**Rebar snap hook for fall-arrest lanyards**

**Who needs it and why**
- Steel fixers and scaffolders hook their lanyard to reinforcing bar, bracing and tube. They need a large hook that closes and locks itself and works in one gloved hand.
- We sell to lanyard makers, who sew or splice their lanyard into the hook.

**Use**
- Opening takes two separate, deliberate hand actions. Closing and locking take none.
- Releasing the lock needs at most 40 N. The gate needs at most 25 N at its tip, and still closes with at least 3 N when nearly shut.
- A locked gate rattles by no more than 3 mm at its tip.
- Outdoor work in rain, mud and cement dust.

**Fits**
- Goes over 48.3 mm scaffold tube, with a clear mouth of at least 50 mm.
- The lanyard end needs a round opening of at least 25 mm with no sharp edge.
- Length at most 260 mm, to hang from a harness. Mass at most 850 g.

**Strength (EN 362 and ANSI Z359.12)**
- A fall pulls with up to 8 kN.
- Long axis, gate shut: 16 kN without permanent set, and our own mark of 40 kN without breaking.
- Gate: 16 kN on its face and 16 kN on its side without opening.
- Gate and nose part by no more than 1 mm at 1 kN (EN) and 3.1 mm at 16 kN (ANSI).
- Passes the standards' salt-spray test.

**Volume and cost**
- 60,000 a year.
- Factory cost at most 12 euros, assembled and proof loaded.

**Maker**
- A safety-hardware firm with machining, presswork, forging, heat treatment, welding and assembly. Regular suppliers provide castings, mouldings, turned and headed parts, wire forms, plating and coatings.

**Design reasoning**

**What the loads ask**

Two load cases govern. Along the hook, 40 kN runs from the anchor to the lanyard. Across it, 16 kN pushes on the locked gate. The second looks smaller, but a gate that closes a 50 mm mouth is a long lever, so its lock sees several times that force. I treat 16 kN on the gate as a strength held once. What recurs is the hand and the odd knock.

The gate swings inward, so an anchor pulling outward only presses it on the nose.

**Where the second action goes**

A twist sleeve on the gate locks itself, but it asks gloved fingers to turn and pull a gate about 110 mm long, with cement dust in the sleeve. A thumb catch between gate pivot and eye needs about 30 mm more shank. My layout is 234 mm long, so that makes 264 mm against a limit of 260. I put a lever on the spine instead: the palm squeezes it and the fingers of the same hand then pull the gate. It adds no length.

The lock could sit at the nose, where a face load 88 mm from the pivot needs only 16 × 88/108 = 13 kN to hold it. That takes a linkage from the hand to the muddiest end of the hook. I lock near the pivot, with a rod through the lever's tail. The rod's line of force passes 25 mm from the gate's pivot, so it carries 16 × 88/25 = 56 kN. That short arm is the price of a compact lock, and it sets much of what follows.

**Getting 56 kN into the forging**

The gate is a channel that straddles the body. Each cheek has a lobe with a beak that meets the rod, 28 kN a side. The rod, 8.35 mm thick, lies in an 8.5 mm slot of the body, so the load goes from beak to rod to slot wall and passes no spring. Each of the rod's two shear planes has 54.8 mm², which gives about 510 MPa, and bending comes on top. I choose 42CrMo4 wire, quenched and tempered, with the shank induction hardened. Head and tail stay soft for riveting.

The beak's face is an arc about the lever's pivot. A push on the gate therefore has no moment that could lift the lever. Pressing the lever through 33° moves its end 22 mm and lifts the rod until it clears the lobes' 41.5 mm rim by 0.7 mm. The gate then swings 48°. If the palm lets go early, the rod rides on the rim, which falls toward the beak's tip and helps the gate home.

The gate's pivot balances the push and the rod, which together make 69 kN. Borne only by a 7 mm shank in the 18 mm channel, the rivet would bend: 34.6 kN at 7.25 mm from the shank's face is 250 N·m, or 1,750 MPa in an 11.35 mm pin. So the body gets a boss 17.5 mm long that carries the rivet almost from cheek to cheek. Shear then governs, with 34.6 kN on the 10 mm tail, or 440 MPa. The rivet is 23MnB4 wire bought at about 950 MPa, which can still be headed and set.

**The body**

The bowl has a radius of 32.5 mm, which takes the 48.3 mm tube. Beside it the spine is 19.2 mm deep and 10.5 mm thick, centred 42 mm from the line of pull. At 16 kN an open hook sees 16,000 × 42/645 + 80 = about 1,120 MPa there, and curvature adds roughly a fifth at the inner edge. Hardened 42CrMo4 yields at about 1,280 MPa, so the body alone does not hold the proof load without set. Its plastic limit is 967 mm³ × 1,280/42 = 29.5 kN.

A deeper spine would cure this, but mass is already tight. I tie the nose to the gate instead. A 4.5 mm tongue on the nose enters a keyhole in the gate's web, and its 8.5 mm head sits behind the jaws. When the hook spreads, the gate holds the nose; under a side load, the nose holds the gate. The tongue slopes, so no pocket catches a bar or cord.

Forged aluminium would save mass. At a yield of 500 MPa it needs a spine about 33 mm deep for the same limit load, and ribbed bar would gouge it at the stressed inner edge. Steel stays.

The cost aim settles the process. Milled from plate, the body's envelope of 234 × 136 × 17.5 mm is 4.4 kg of alloy steel, over 6 euros before cutting starts. A drop forging puts 10.5 mm in the bowl, 7 mm in the shank and 9.5 mm round the eye where each is needed. It asks for a flat parting, 5 to 7° of draft and rounded edges. Pivot bores, spring hole and slot are cut afterwards, before hardening.

**Sheet, wire and rivets**

At 60,000 a year progressive dies pay for gate and lever. The gate is 3.5 mm C45, folded at 1.5 thicknesses and then hardened, because each beak bears on the rod at 28,000/(3.5 × 8.35) = 960 MPa. Its lobes step inward 3.5 mm to run under the lever. The pivot holes are drilled after folding, to hold the 0.15 mm play at the beaks. The lever carries only the hand, so 2 mm S355 is enough.

Lever rivet and lock rod are the same headed piece, which saves a tool. Two headed spacers centre the lever. Their bore is 8.6 mm, looser than the slot, so the slot wall takes the lock's load first.

Two torsion springs of 1.7 mm wire sit on the boss, one on each side, so they do not twist the gate. One of 1.6 mm wire lifts the lever. All come from a wire former. Zinc plating protects the steel and costs less than stainless; the hard pieces are baked after it.

**Assembly**

1. Set the gate springs on the boss, hooks in the shank's hole.
2. Slide the gate over them from inside the bowl, 47° open. Push its rivet through and let the gate shut.
3. Fit spacers, lever spring and lever, then the lever rivet and lock rod.
4. Try the action, set the three tails, and proof load.

The gate rivet seats on its shoulder, with 0.5 mm under its head, so setting cannot pinch the gate.

**Check against the brief**

- Two actions to open, none to lock: met, by lever and gate, which springs return.
- One gloved hand: not shown. From the lever's end to the gate's face is 97 mm, a reach to be tried with small hands before release.
- Lock release: met, 15 N of the 40 N allowed, at the lever's end at full stroke.
- Gate force: met, 12 N open from the springs against 25 N, and 5 N shut, or 4 N when they lift the gate's weight, against 3 N. Closing and locking when dirty are to be tested.
- Rattle: within 3 mm at nominal sizes, about 2.3 mm with every play taken up, but not shown with tolerances. The short arm multiplies them by 108/25 = 4.3, so they may add only 0.16 mm at the lock. Their sum has to be worked out.
- Mouth: met, 59 mm for 50. Eye: met, 27.5 mm for 25, with 3 mm edge radii. Length: met, 234 mm of 260.
- Mass: **missed**. I aimed for 790 g, but the pieces add up to about 900 g. The thick gate, boss and neck add to it. Before release at least 50 g, plus what the thickest forging adds, must come out of the lever and the lightly loaded parts of body and gate, and the lighter hook must pass the same strength tests.
- 8 kN fall: met. Even the open body sees about 670 MPa, and yields at 1,280.
- 16 kN without set and 40 kN: to be tested. With the gate shut I estimate 1,120 MPa at proof and a limit of 43 kN. Both rely on the keylock, whose jaws have yet to be worked out at these loads.
- Gate, 16 kN on face and side: to be tested, with little margin. I estimate that the beaks give way at 17.5 kN. The rod relies on its hard skin, and the gate's heel starts to yield at about 13 kN of side load if the nose gives no support. The nose's share and the skin's depth must be calculated before release; if they fall short, heel and rod must be thicker.
- Parting of gate and nose: to be tested. Read as travel of the tip it is **missed**, at an estimated 2 to 3 mm at 1 kN and 10 to 12 mm at 16 kN. Read as a gap it should hold, because the jaws stay on the tongue for 9 mm and the tip then runs close along the nose arm. This must be settled before the dies are cut. If travel counts, the lock must move to the nose, where no short arm magnifies its play and give; the linkage, its guard against mud and its mass then have to be worked out.
- Salt spray: to be tested.
- Cost: not costed. Suppliers' prices and the cost of our own work must be set against the 12 euros before dies are ordered. The forging, the dies, the shared rivet and zinc serve it.

The model does not yet have the mass savings: it still has the heavier lever, body and gate, and its lock is still near the pivot, not at the nose.

design.py (build123d, millimetres) builds the pieces and their assembly, and ends with product, the parts list, where each made piece names the folder of its shop programs. Its other words: bodies: what moves as one, the first standing still; joins: how the copies of a body hold; joints: a tree, each at 0 in the pose drawn; after: joints that move first; flexible: thin and springy; stops: copies that meet at the end of a range; springs: their two ends; order: each copy with the way it comes from, and how far; show: about six seconds of the product at work; stands: false if it is held, hung or bolted down; set: formed after fitting; carries: the load of its use; yearly: how many are made in a year; spec: the ratings, loads, sizes and flows of such a product; turn: leaves its place by turning.

FILE: design.py
"""Rebar snap hook with a palm-lever lock. The hook lies flat: its origin is the gate's pivot, z = 0 its middle plane."""
from functools import cache
from math import acos, atan2, cos, degrees, radians, sin, tan

from build123d import *


# Mechanism. Gate and lever have x along their webs. The lock rod in the lever's tail blocks the gate's beaks until the palm lifts it.
LEVER_PIVOT, LEVER_SLANT = Vector(-11.5, 51.5), -44
ROD = Vector(28, -2.5)  # in the lever
GATE_SWING, LEVER_SWING = 48, 33  # the open gate's tip stands 59 off the nose arm
LOCK_PLAY = 0.15  # between beak and rod
RUN_PLAY, SIDE_PLAY = 0.15, 0.5  # off each rivet's shank, and along it
GATE_OPEN = Rot(Z=-GATE_SWING)
LEVER_REST = Pos(LEVER_PIVOT) * Rot(Z=LEVER_SLANT)
LEVER_PRESSED = LEVER_REST * Rot(Z=LEVER_SWING)
ROD_REACH, ROD_ANGLE = ROD.length, LEVER_SLANT + degrees(atan2(ROD.Y, ROD.X))

# Rivets: the hole for the shank, and for the tail behind its shoulder. Lever rivet and lock rod are alike, and hardened along the shank.
GATE_HOLE, GATE_TAIL = 11.5, 10
LEVER_HOLE, LEVER_TAIL = 8.5, 6
TAIL_PLAY, LEAD_IN = 0.25, 0.3  # a tail goes in this loose and swells as it is set; shoulders and spacers are chamfered
CONE_D, CONE_TOP_D, CONE_H, BUTTON_D, BUTTON_H, GROOVE = 15.5, 12, 3.5, 9, 1.2, 0.5  # the gate rivet's stepped head
HEAD_PLAY = 0.5  # under that head, so that the rivet seats on its shoulder alone and setting cannot pinch the gate
DOME_D, DOME_H, DOME_RIM = 9, 2.4, 0.7  # the small rivets' set heads
GATE_SET_HEAD, LEVER_HEAD = (14.5, 3), (13, 2.5)  # across and high, on the far side

# Gate
GATE_T, GATE_INSIDE = 3.5, 18
GATE_BEND_R = 1.5 * GATE_T  # the least that hardening steel takes
GATE_TIP, GATE_HEEL, GATE_WEB = -108, -16, -11.2
GATE_STEP = dict(way=90, at=10.2, depth=3.5, angle=28)  # the lobes step in, to run under the lever
EAR_R, LOBE_R, RELIEF_R = 11.5, 41.5, 3.2
THROAT_R, BEAK_SWEEP, BEAK_TIP_R, KNEE_R, KNEE_ANGLE = 5, 10.5, 2, 14, 94
GATE_FLOOR = GATE_WEB + GATE_T
GATE_FOLD = GATE_FLOOR + GATE_BEND_R

# Keylock. A tongue slopes from the nose arm to the toe, so nothing snags. Its thick head lies behind the jaws of a keyhole in the gate's web,
# which ties gate and nose sideways and lengthwise.
TONGUE = [(-112, -7, 2), (-108, -13.5, 2), (-100, -10.3, 4), (-111.5, -3, 2)]
TONGUE_T, KEY_T, KEY_X = 4.5, 8.5, -103
KEY_PLAY, WINDOW_L, WINDOW_R = 0.6, 9, 0.8
MOUTH_W, WINDOW_W, WINDOW_X = TONGUE_T + 2 * KEY_PLAY, KEY_T + 2 * KEY_PLAY, KEY_X - KEY_PLAY + WINDOW_L / 2

# Palm lever
LEVER_T, LEVER_BEND_R, LEVER_INSIDE = 2, 2, 19.5
LEVER_FRONT, LEVER_REAR, LEVER_WEB, TAIL_R, NOTCH_R = -35.5, 30.5, 13.5, 11, 1.2
TAB_STEP = dict(way=180 - LEVER_SLANT, at=19.5, depth=5, angle=55)  # the tabs step in toward the shank
FORK_L, FORK_W = 4.5, 8.4  # the web's end straddles the spine
LEVER_ROOF = LEVER_WEB - LEVER_T
LEVER_FOLD = LEVER_ROOF - LEVER_BEND_R

# Body. Outlines are lists of arcs (x, y, radius), joined by tangents.
BOWL_T, PAD_T, SHANK_T, RIB_T, EYE_T, PANEL_DEPTH = 10.5, 11.5, 7, 8, 9.5, 0.8
DRAFT, INSIDE_DRAFT, RAMP, EDGE_R = 5, 7, 55, 1.5
EYE, EYE_BORE, EYE_R, EYE_RING_R, EYE_EDGE_R = Vector(34.5, 4.5), 27.5, 19.5, 21.5, 3
BOWL, BOWL_R, TOE_TIP_R = Vector(-114.5, 80.5), 32.5, 2.1  # the bowl takes 48.3 mm scaffold tube
BOSS_R, BOSS_L, BOSS_EDGE_R = 8.8, GATE_INSIDE - SIDE_PLAY, 1  # bears the gate rivet from cheek to cheek, centres the gate and carries its springs
SEAT_T, SEAT_R, SEAT_EDGE = 4.2, 11.5, -4  # room for the gate springs' coils, and for their legs up to this height in the open gate
HOLLOW_R, HOOK_HOLE = 4, 2.5  # a hollow of the spine and a hole in the shank take the springs' hooks
SPOT_D, SPOT_Z = 3, 2.6  # that hole lies on a ramp, and starts in a spot face
SLOT_W, SLOT_SWEEP = LEVER_HOLE, 42  # the lock rod's slot runs out at the back of the shank
PIVOT_BORE = 11  # takes the spacers' spigots
BOWL_ZONE = [(-170, -30, 2), (-100, -30, 2), (-50, 145, 2), (-170, 145, 2)]
EYE_ZONE = [(56, -16, 2), (56, 42, 2), (6, 42, 2), (6, 28, 6), (17, 25, -5), (EYE.X, EYE.Y, EYE_RING_R), (15, -16, 2)]
PAD_ZONE = [(-76, 77, 2), (-62, 56, 2), (LEVER_PIVOT.X, LEVER_PIVOT.Y, -48), (-42, 92, 2), (-49, 102, 2)]
TOE_ZONE = [(-120, -22, 2), (-90, -22, 2), (-90, -12, 2), (-120, -13, 2)]
RIB_ZONE = [(-64, 58, 1), (-47.5, 41, 1), (-43.5, 46, 1), (-58, 61, 1)]
NECK_ZONE = [(-24, 8, 2), (5, 10, 2), (5, 31, 2), (-20, 20, 2)]  # thick where the lock's load passes from slot to pivot
PANELS = [[(-48, 58.5, 0.5), (-46, 56.5, 1), (-22, 48, 0.5), (LEVER_PIVOT.X, LEVER_PIVOT.Y, -10.5), (-22, 55, 0.5)],
          [(-38, 48, 0.5), (-21.5, 29.5, 1), (-10, 37.5, 1)]]

# Two spacers centre the lever. Their bore is looser than the slot, so that the slot's wall bears a push on the locked gate.
SPACER_D, SPACER_BORE, SPACER_L = 13.5, 8.6, (LEVER_INSIDE - SHANK_T - SIDE_PLAY) / 2
SPIGOT_D, SPIGOT_L = PIVOT_BORE - RUN_PLAY, 3

# Torsion springs lie on the boss and on a spacer. Each has a leg on its channel's web, at the height inner, and an arm that hooks into the body.
# The gate has two, of opposite hands, whose long legs arch over its heel.
# The coils are fitted wound up by preload degrees: 5 to 12 N at the gate's tip, 8 to 15 N at the lever's end.
GATE_WIRE, LEVER_WIRE, COIL_GAP, WIRE_BEND_R = 1.7, 1.6, 0.05, 3
GATE_HOOK, LEVER_HOOK = Vector(-12, 11), Vector(-22, 8.5)  # in the body and in the pressed lever
GATE_SPRING = dict(wire=GATE_WIRE, coil=10.5, turns=2, hand=1, inner=3.1, preload=36,
                   leg=[Vector(-62, GATE_FLOOR + GATE_WIRE / 2), Vector(-17, -5.1)], hook=GATE_HOOK, end=0.2)
LEVER_SPRING = dict(wire=LEVER_WIRE, coil=8.3, turns=2, hand=-1, inner=4.4, preload=34,
                    leg=[Vector(-18, LEVER_ROOF - LEVER_WIRE / 2)], hook=LEVER_HOOK.rotate(Axis.Z, LEVER_SWING), end=-SHANK_T / 2)

LIFT = GATE_INSIDE / 2 + GATE_T + GATE_SET_HEAD[1]
LAID = Pos(Z=LIFT)


def polar(radius, angle):
    return Vector(radius, 0).rotate(Axis.Z, angle)


def xy(frame, x, y):
    return tuple((frame * Pos(x, y)).position)[:2]


def outline(*arcs):
    """A face bounded by arcs (x, y, radius) and the tangents between them, anticlockwise. A hollow arc has a negative radius, a corner 0."""
    tangents = []
    for (x0, y0, r0), (x1, y1, r1) in zip(arcs, arcs[1:] + arcs[:1]):
        a, b = Vector(x0, y0), Vector(x1, y1)
        lean = round((r0 - r1) / (b - a).length, 9)
        out = polar(1, degrees(atan2(y1 - y0, x1 - x0) - acos(lean)))
        tangents.append((a + out * r0, b + out * r1, out.rotate(Axis.Z, 90)))
    with BuildLine(mode=Mode.PRIVATE) as rim:
        for (_, arrive, heading), (leave, onward, _) in zip(tangents[-1:] + tangents, tangents):
            if leave != arrive:
                TangentArc(arrive, leave, tangent=heading)
            if onward != leave:
                Line(leave, onward)
    return Face(rim.wire())


def grown(arcs, by, z):
    return Pos(Z=z) * outline(*((x, y, r + by) for x, y, r in arcs))


def slab(arcs, thickness):
    """The upper half of a forged plate: drafted from the parting, with a rounded edge."""
    with BuildPart(mode=Mode.PRIVATE) as plate:
        loft([outline(*arcs), grown(arcs, -thickness / 2 * tan(radians(DRAFT)), thickness / 2)], ruled=True)
        fillet(plate.edges().group_by(Axis.Z)[-1], EDGE_R)
    return plate.part


def ramped(arcs, z, foot):
    """The room of a relief or hollow that has this outline at height z and widens by a ramp to the height foot."""
    with BuildPart(mode=Mode.PRIVATE) as room:
        loft([grown(arcs, 0, z), grown(arcs, abs(z - foot) * tan(radians(RAMP)), foot)], ruled=True)
    return room.part


def body_rim():
    """The body at its parting."""
    lever_hollow = LEVER_HOOK.Y - LEVER_WIRE / 2 + HOLLOW_R
    toe = GATE_WEB + MOUTH_W / 2 * tan(radians(DRAFT))  # the keyhole's jaws rest on its drafted flanks
    return [
        (EYE.X, EYE.Y, EYE_R), (26.5, 34.5, -6),
        (14, 34.5, 5), (LEVER_PIVOT.X, LEVER_PIVOT.Y, LEVER_ROOF - 1),  # back of the shank, under the lever
        (*xy(LEVER_PRESSED, -13, LEVER_ROOF - 6), 5), (*xy(LEVER_PRESSED, LEVER_HOOK.X, lever_hollow), -HOLLOW_R),
        (*xy(LEVER_PRESSED, -28.5, LEVER_ROOF - 3), 3), (*xy(LEVER_PRESSED, LEVER_FRONT + FORK_L, LEVER_ROOF + 3), -3),  # lever's stop
        (-50, 86.5, 5), (-28, 138, -50),  # hump
        (-113, 85, 47), (-117.5, 78, 42),  # back of the bowl
        (-105, -6, 11.5), (-97.5, toe - TOE_TIP_R, TOE_TIP_R), (GATE_TIP, toe + 1.5, -1.5),  # toe and neck
        (-139.5, -7.5, 30), (BOWL.X, BOWL.Y, -BOWL_R),  # nose arm and bowl
        (-70, 64.5, -6), (-58, 66.5, 6), (-33, 17, -8),  # inside of the spine
        (*xy(GATE_OPEN, -21.2, GATE_FLOOR + 3), 3), (*xy(GATE_OPEN, GATE_HEEL, GATE_FLOOR - 3.5), -4),  # gate's stop
        (0, 0, BOSS_R + 1.5), (10, -16.5, -8)]  # round the gate's boss


@cache
def make_forging():
    rim = body_rim()
    seat = [(0, 0, SEAT_R), (*xy(GATE_OPEN, -16, SEAT_EDGE + 4), -4), (*xy(GATE_OPEN, -32, SEAT_EDGE - 2), 2), (-30, -14, 2), (6, -14, 2)]
    with BuildPart() as forging:
        add(slab(rim, SHANK_T))
        for thickness, zones in (RIB_T, [RIB_ZONE]), (EYE_T, [EYE_ZONE, NECK_ZONE]), (BOWL_T, [BOWL_ZONE]), (PAD_T, [PAD_ZONE, TOE_ZONE]):
            plate = slab(rim, thickness)
            for zone in zones:
                add(plate & ramped(zone, thickness / 2 + 0.1, SHANK_T / 4))
        add(slab(TONGUE, TONGUE_T))
        add(split(slab(TONGUE, KEY_T), Plane.YZ.offset(KEY_X).rotated((0, DRAFT, 0)), mode=Mode.PRIVATE))
        for panel in PANELS:
            add(ramped(panel, SHANK_T / 2 - PANEL_DEPTH, SHANK_T / 2 + 0.1), mode=Mode.SUBTRACT)
        add(ramped(seat, SEAT_T / 2, EYE_T / 2 + 0.1), mode=Mode.SUBTRACT)
        with BuildSketch(Plane.XY.offset(SEAT_T / 2)):
            Circle(BOSS_R)
        extrude(amount=(BOSS_L - SEAT_T) / 2, taper=DRAFT)
        fillet(forging.edges(Select.LAST).filter_by(GeomType.CIRCLE), BOSS_EDGE_R)
        with BuildSketch(Plane.XY.offset(EYE_T / 2)):
            with Locations(EYE):
                Circle(EYE_BORE / 2 + EYE_T / 2 * tan(radians(INSIDE_DRAFT)))
        extrude(amount=-EYE_T / 2, taper=INSIDE_DRAFT, mode=Mode.SUBTRACT)
        fillet(forging.edges(Select.LAST).filter_by(GeomType.CIRCLE).group_by(Axis.Z)[-1], EYE_EDGE_R)
        mirror(about=Plane.XY)
    return forging.part


def make_body():
    with BuildPart() as body:
        add(make_forging())
        with BuildSketch():
            Circle(GATE_HOLE / 2)
            with Locations(LEVER_PIVOT):
                Circle(PIVOT_BORE / 2)
            with Locations(GATE_HOOK):
                Circle(HOOK_HOLE / 2)
            with BuildLine(mode=Mode.PRIVATE) as path:
                CenterArc(LEVER_PIVOT, ROD_REACH, ROD_ANGLE, SLOT_SWEEP)
            SlotArc(path.wire(), SLOT_W)
        extrude(amount=BOSS_L, both=True, mode=Mode.SUBTRACT)
        with BuildSketch(Plane.XY.offset(SPOT_Z)):
            with Locations(GATE_HOOK):
                Circle(SPOT_D / 2)
        extrude(amount=EYE_T, mode=Mode.SUBTRACT)
    return body.part


def step_flat(depth, angle, t, r):
    """The straight between the two bends of a step in sheet."""
    return (depth - (2 * r + t) * (1 - cos(radians(angle)))) / sin(radians(angle))


def cheek(shape, inside, t, r, way, at, depth, angle):
    """A channel's upper cheek, which steps inward from the distance `at` in the direction `way`."""
    with BuildLine(mode=Mode.PRIVATE) as section:
        run = Line((-60, inside / 2 + t / 2), (at, inside / 2 + t / 2))
        run = JernArc(run @ 1, run % 1, r + t / 2, -angle)
        run = PolarLine(run @ 1, step_flat(depth, angle, t, r), -angle)
        run = JernArc(run @ 1, run % 1, r + t / 2, angle)
        PolarLine(run @ 1, 60, 0)
    across = Plane(polar(150, way + 90), x_dir=polar(1, way), z_dir=polar(1, way - 90))
    prism = Solid.extrude(shape, (0, 0, inside))
    with BuildPart(mode=Mode.PRIVATE) as sheet:
        for edge in section.edges():
            for face in (Face.extrude(across * edge, across.z_dir * 300) & prism).faces():
                thicken(face, t / 2, both=True)
    return sheet.part


def web(x0, x1, fold, side, inside, t, r):
    """A channel's web and its two bends, on that side of the fold line."""
    with BuildPart(mode=Mode.PRIVATE) as trough:
        with BuildSketch(Plane.YZ.offset(x0)):
            with Locations((fold, 0)):
                SlotOverall(inside + 2 * t, 2 * (r + t), rotation=90)
                SlotOverall(inside, 2 * r, rotation=90, mode=Mode.SUBTRACT)
                Rectangle(inside, 2 * inside, align=(Align.MIN if side < 0 else Align.MAX, Align.CENTER), mode=Mode.SUBTRACT)
        extrude(amount=x1 - x0)
    return trough.part


def gate_outline():
    """The beak's face is an arc about the lever's pivot, so a push on the gate cannot lift the rod. The lobe's rim is an arc about the gate's;
    it falls toward the beak's tip, where a released rod helps the gate home."""
    beak = ROD_REACH - (LEVER_HOLE - RUN_PLAY) / 2 - LOCK_PLAY
    tip = LEVER_PIVOT + polar(beak - BEAK_TIP_R, ROD_ANGLE + BEAK_SWEEP)
    knee = polar(LOBE_R - KNEE_R, KNEE_ANGLE)
    throat = LEVER_PIVOT + polar(beak + THROAT_R, ROD_ANGLE - 1.5)
    return outline(
        (GATE_TIP, GATE_FOLD, 0), (GATE_HEEL, GATE_FOLD, 0),
        (GATE_HEEL + 0.6 * RELIEF_R, GATE_FOLD - 0.8 * RELIEF_R, -RELIEF_R),  # the relief reaches past the bend
        (0, 0, EAR_R), (2, 17, 5),
        (throat.X, throat.Y, -THROAT_R), (LEVER_PIVOT.X, LEVER_PIVOT.Y, beak), (tip.X, tip.Y, BEAK_TIP_R), (knee.X, knee.Y, KNEE_R),  # beak
        (0, 0, LOBE_R), (-73, 47.5, -45), (-90.5, -2.5, 5), (GATE_TIP + 1, GATE_FOLD, 1))


def make_gate():
    with BuildPart() as gate:
        add(cheek(gate_outline(), GATE_INSIDE, GATE_T, GATE_BEND_R, **GATE_STEP))
        mirror(about=Plane.XY)
        add(web(GATE_TIP, GATE_HEEL, GATE_FOLD, -1, GATE_INSIDE, GATE_T, GATE_BEND_R))
        for hole, side in (GATE_HOLE, 1), (GATE_TAIL, -1):
            with BuildSketch():
                Circle(hole / 2)
            extrude(amount=side * GATE_INSIDE, mode=Mode.SUBTRACT)
        with BuildSketch(Plane.XZ.offset(-GATE_FOLD)):
            with Locations((WINDOW_X, 0)):
                RectangleRounded(WINDOW_L, WINDOW_W, WINDOW_R)
                Rectangle(WINDOW_X - GATE_TIP, MOUTH_W, align=(Align.MAX, Align.CENTER))
        extrude(amount=GATE_FOLD - GATE_WEB, mode=Mode.SUBTRACT)
    return gate.part


def lever_outline():
    return outline(
        (LEVER_REAR, LEVER_FOLD, 0), (LEVER_FRONT, LEVER_FOLD, 0), (LEVER_FRONT - NOTCH_R, LEVER_FOLD - 0.3, -NOTCH_R),  # relief
        (-40, 8.5, 2), (-35, -1.5, 6),  # tab
        (-20, -36.5, -30), (-9, 12.5, 20), (12, -19.5, -12),  # lower edge
        (ROD.X, ROD.Y, TAIL_R), (LEVER_REAR + 1.5, LEVER_FOLD, -1.5))


def make_lever():
    with BuildPart() as lever:
        add(cheek(lever_outline(), LEVER_INSIDE, LEVER_T, LEVER_BEND_R, **TAB_STEP))
        mirror(about=Plane.XY)
        add(web(LEVER_FRONT, LEVER_REAR, LEVER_FOLD, 1, LEVER_INSIDE, LEVER_T, LEVER_BEND_R))
        for hole, side in (LEVER_HOLE, -1), (LEVER_TAIL, 1):
            with BuildSketch():
                with Locations((0, 0), ROD):
                    Circle(hole / 2)
            extrude(amount=side * LEVER_INSIDE, mode=Mode.SUBTRACT)
        with BuildSketch(Plane.XZ):
            with Locations((LEVER_FRONT, 0)):
                RectangleRounded(2 * FORK_L, FORK_W, LEVER_T / 2)
        extrude(amount=-LEVER_WEB, mode=Mode.SUBTRACT)
    return lever.part


def dome(d, h, z, side):
    """Draws a low round head that stands on z, from the rim of its bearing face to the axis."""
    Line((d / 2, z), (d / 2, z + side * DOME_RIM))
    TangentArc((0, z + side * h), (d / 2, z + side * DOME_RIM), tangent=(1, 0))


def make_rivet(hole, tail, inside, t, set_d, set_h, head_d, head_h, play=0, stepped=False):
    """A shouldered rivet as set: its head lies over one cheek, and the other cheek is gripped between shoulder and set head."""
    shank, face = (hole - RUN_PLAY) / 2, inside / 2 + t
    top = face + head_h
    with BuildPart() as rivet:
        with BuildSketch(Plane.XZ):
            with BuildLine():
                dome(set_d, set_h, -face, -1)
                Polyline((set_d / 2, -face), (tail / 2, -face), (tail / 2, -inside / 2), (shank - LEAD_IN, -inside / 2), (shank, LEAD_IN - inside / 2),
                         (shank, face + play), (head_d / 2, face + play))
                if stepped:
                    Polyline((head_d / 2, face + play), (head_d / 2, face + DOME_RIM), (CONE_TOP_D / 2, top), (BUTTON_D / 2 + 2 * GROOVE, top),
                             (BUTTON_D / 2 + GROOVE, top - GROOVE), (BUTTON_D / 2, top - GROOVE))
                    dome(BUTTON_D, BUTTON_H + GROOVE, top - GROOVE, 1)
                else:
                    dome(head_d, head_h - play, face + play, 1)
                Line((0, -face - set_h), (0, top + BUTTON_H if stepped else top))
            make_face()
        revolve(axis=Axis.Z)
    return rivet.part


def make_gate_rivet():
    return make_rivet(GATE_HOLE, GATE_TAIL, GATE_INSIDE, GATE_T, *GATE_SET_HEAD, CONE_D, CONE_H, HEAD_PLAY, stepped=True)


def make_lever_rivet():
    return make_rivet(LEVER_HOLE, LEVER_TAIL, LEVER_INSIDE, LEVER_T, DOME_D, DOME_H, *LEVER_HEAD)


def make_spacer():
    with BuildPart() as spacer:
        for d, length in (SPACER_D, SPACER_L), (SPIGOT_D, -SPIGOT_L):
            with BuildSketch():
                Circle(d / 2)
                Circle(SPACER_BORE / 2, mode=Mode.SUBTRACT)
            extrude(amount=length)
        chamfer(spacer.edges().filter_by(GeomType.CIRCLE).group_by(SortBy.RADIUS)[0], LEAD_IN)
    return spacer.part


def coil_run(wire, coil, leg, hook, inner, turns, hand, **_):
    """Where a spring's coil starts (angle), how far it winds (degrees) and how high it ends. hand: 1 if it winds anticlockwise from the leg."""
    start = degrees(atan2(leg[-1].Y, leg[-1].X) + hand * acos(coil / leg[-1].length))
    stop = degrees(atan2(hook.Y, hook.X) - hand * acos(coil / hook.length))
    wound = 360 * turns + hand * (stop - start) % 360
    return start, wound, inner + (wire + COIL_GAP) * wound / 360


def make_spring(wire, coil, leg, hook, end, inner, turns, hand, **_):
    """Leg, coil, arm and hook, of one wire, on the body's upper side."""
    start, wound, outer = coil_run(wire, coil, leg, hook, inner, turns, hand)
    steps, z = round(wound / 15), Vector(0, 0, 1)
    points = [polar(coil, start + hand * wound * k / steps) + z * (inner + (outer - inner) * k / steps) for k in range(steps + 1)]
    with BuildPart() as spring:
        with BuildLine() as path:
            corners = [*(p + z * inner for p in leg), points[0]]
            foot = FilletPolyline(corners, radius=WIRE_BEND_R) if len(leg) > 1 else Line(corners)
            arm = FilletPolyline(points[-1], hook + z * outer, hook + z * end, radius=WIRE_BEND_R)
            Spline(points, tangents=[foot % 1, arm % 0], tangent_scalars=(1, 1))
        with BuildSketch(Plane(foot @ 0, z_dir=foot % 0)):
            Circle(wire / 2)
        sweep(path=path.wire(), clean=False)
    return spring.part


def make_gate_spring():
    return make_spring(**GATE_SPRING)


def make_far_gate_spring():
    return mirror(make_gate_spring(), about=Plane.XY)


def make_lever_spring():
    return make_spring(**LEVER_SPRING)


def place(point, z=0, frame=Pos()):
    return list((LAID * frame * Pos(point.X, point.Y, z)).position)


if __name__ == "__main__":
    rivet, spacer = Rot(X=180) * make_lever_rivet(), make_spacer()
    assembly = Compound(children=[
        LAID * make_body(),  # Body-1
        LAID * make_gate(),  # Gate-1
        LAID * make_gate_rivet(),  # Gate rivet-1
        LAID * make_gate_spring(),  # Gate spring-1
        LAID * make_far_gate_spring(),  # Far gate spring-1
        LAID * LEVER_REST * make_lever(),  # Palm lever-1
        LAID * LEVER_REST * rivet,  # Lever rivet-1
        LAID * LEVER_REST * Pos(ROD) * rivet,  # Lock rod-1
        LAID * LEVER_REST * make_lever_spring(),  # Lever spring-1
        *[LAID * LEVER_REST * Rot(X=turn) * Pos(Z=SHANK_T / 2) * spacer for turn in (0, 180)],  # Spacer
    ])

YELLOW_ZINC, BRIGHT_ZINC = "#b5a266 zinc steel", "zinc steel"
BREAKING_LOAD, PROOF_LOAD, GATE_LOAD = 40000, 16000, 16000
PULL = (BOWL - EYE).normalized()

GATE_IN = 47  # the gate slides over shank and boss from inside the bowl, this far open
product = {
    "name": "Rebar snap hook",
    "yearly": 60000,

    "pieces": {
        "Body": {"folder": "body", "material": "alloy steel 42CrMo4", "finish": YELLOW_ZINC},
        "Gate": {"folder": "gate", "material": "steel C45", "finish": YELLOW_ZINC},
        "Palm lever": {"folder": "palm_lever", "material": "structural steel S355", "finish": YELLOW_ZINC},
        # The rivets' wire comes quenched and tempered (23MnB4 to 30 HRC, 42CrMo4 to 32), and the springs' is hard drawn, grade DH
        "Gate rivet": {"folder": "gate_rivet", "material": "bolt steel 23MnB4", "finish": YELLOW_ZINC, "set": True},
        "Lever rivet": {"folder": "lever_rivet", "material": "alloy steel 42CrMo4", "finish": BRIGHT_ZINC, "set": True},
        "Lock rod": {"folder": "lever_rivet", "material": "alloy steel 42CrMo4", "finish": BRIGHT_ZINC, "set": True},
        "Spacer": {"folder": "spacer", "material": "cold-heading steel C10C", "finish": YELLOW_ZINC},
        "Gate spring": {"folder": "gate_spring", "material": "spring steel", "finish": YELLOW_ZINC, "flexible": True},
        "Far gate spring": {"folder": "far_gate_spring", "material": "spring steel", "finish": YELLOW_ZINC, "flexible": True},
        "Lever spring": {"folder": "lever_spring", "material": "spring steel", "finish": YELLOW_ZINC, "flexible": True},
    },
    # The spacers count with the frame, but turn freely on the lever rivet
    "bodies": {"frame": ["Body-1"], "gate": ["Gate-1", "Gate rivet-1"], "lever": ["Palm lever-1", "Lever rivet-1", "Lock rod-1"]},
    "joins": [["Gate rivet-1", "Gate-1", "stake"], ["Lever rivet-1", "Palm lever-1", "stake"], ["Lock rod-1", "Palm lever-1", "stake"]],
    "joints": [
        {"name": "unlock", "type": "hinge", "on": "frame", "moves": "lever", "at": place(LEVER_PIVOT), "axis": [0, 0, 1], "range": [0, LEVER_SWING]},
        {"name": "open", "type": "hinge", "on": "frame", "moves": "gate", "at": [0, 0, LIFT], "axis": [0, 0, -1], "range": [0, GATE_SWING],
         "after": {"unlock": LEVER_SWING}},
    ],
    "stops": [
        {"joint": "unlock", "at": 0, "between": ["Lock rod-1", "Body-1"]},
        {"joint": "unlock", "at": LEVER_SWING, "between": ["Palm lever-1", "Body-1"]},
        {"joint": "open", "at": 0, "between": ["Gate-1", "Body-1"]},
        {"joint": "open", "at": GATE_SWING, "between": ["Gate-1", "Body-1"]},
    ],
    "springs": [
        *({"copy": copy, "from": ["frame", place(GATE_HOOK, side * GATE_SPRING["end"])],
           "to": ["gate", place(GATE_SPRING["leg"][0], side * GATE_SPRING["inner"])]} for copy, side in (("Gate spring-1", 1), ("Far gate spring-1", -1))),
        {"copy": "Lever spring-1", "from": ["frame", place(LEVER_HOOK, 0, LEVER_PRESSED)],
         "to": ["lever", place(LEVER_SPRING["leg"][0], LEVER_SPRING["inner"], LEVER_REST)]},
    ],
    "order": [
        {"put": ["Body-1"]},
        {"put": ["Gate spring-1"], "from": [0, 0, 1], "travel": 15},
        {"put": ["Far gate spring-1"], "from": [0, 0, -1], "travel": 15},
        {"put": ["Gate-1"], "turn": {"at": [0, 0, LIFT], "axis": [0, 0, -1], "angle": GATE_IN},
         "path": [polar(-21, -GATE_IN), polar(50, -90 - GATE_IN), [0, 0, 30]]},
        {"put": ["Gate rivet-1"], "from": [0, 0, 1], "travel": 35},
        {"put": ["Spacer-1"], "from": [0, 0, 1], "travel": 15},
        {"put": ["Spacer-2"], "from": [0, 0, -1], "travel": 15},
        {"put": ["Lever spring-1"], "from": [0, 0, 1], "travel": 20},
        {"put": ["Palm lever-1"], "from": polar(1, LEVER_SLANT + 90), "travel": 40},
        {"put": ["Lever rivet-1", "Lock rod-1"], "from": [0, 0, -1], "travel": 35},
    ],
    "show": [
        {"move": {"unlock": LEVER_SWING}, "seconds": 1.2},
        {"move": {"open": GATE_SWING}, "seconds": 1.8},
        {"move": {"open": 0}, "seconds": 1.8},
        {"move": {"unlock": 0}, "seconds": 1.2},
    ],
    "stands": False,
    # A fall pulls with 8 kN at most. Breaking load and gate loads are marked strengths, held once and with a set
    "carries": [{"on": ["Body-1"], "newtons": BREAKING_LOAD, "way": PULL}],
    "spec": {"grams": 790, "loads": [
        {"on": "Body-1", "newtons": PROOF_LOAD, "way": PULL, "at": place(BOWL + PULL * BOWL_R)},
        {"on": "Gate-1", "newtons": GATE_LOAD, "way": [0, 1, 0], "at": [GATE_TIP + 20, GATE_WEB, LIFT]},
        {"on": "Gate-1", "newtons": GATE_LOAD, "way": [0, 0, -1], "at": [GATE_TIP / 2, GATE_FOLD, LIFT + GATE_INSIDE / 2 + GATE_T]}]},
}
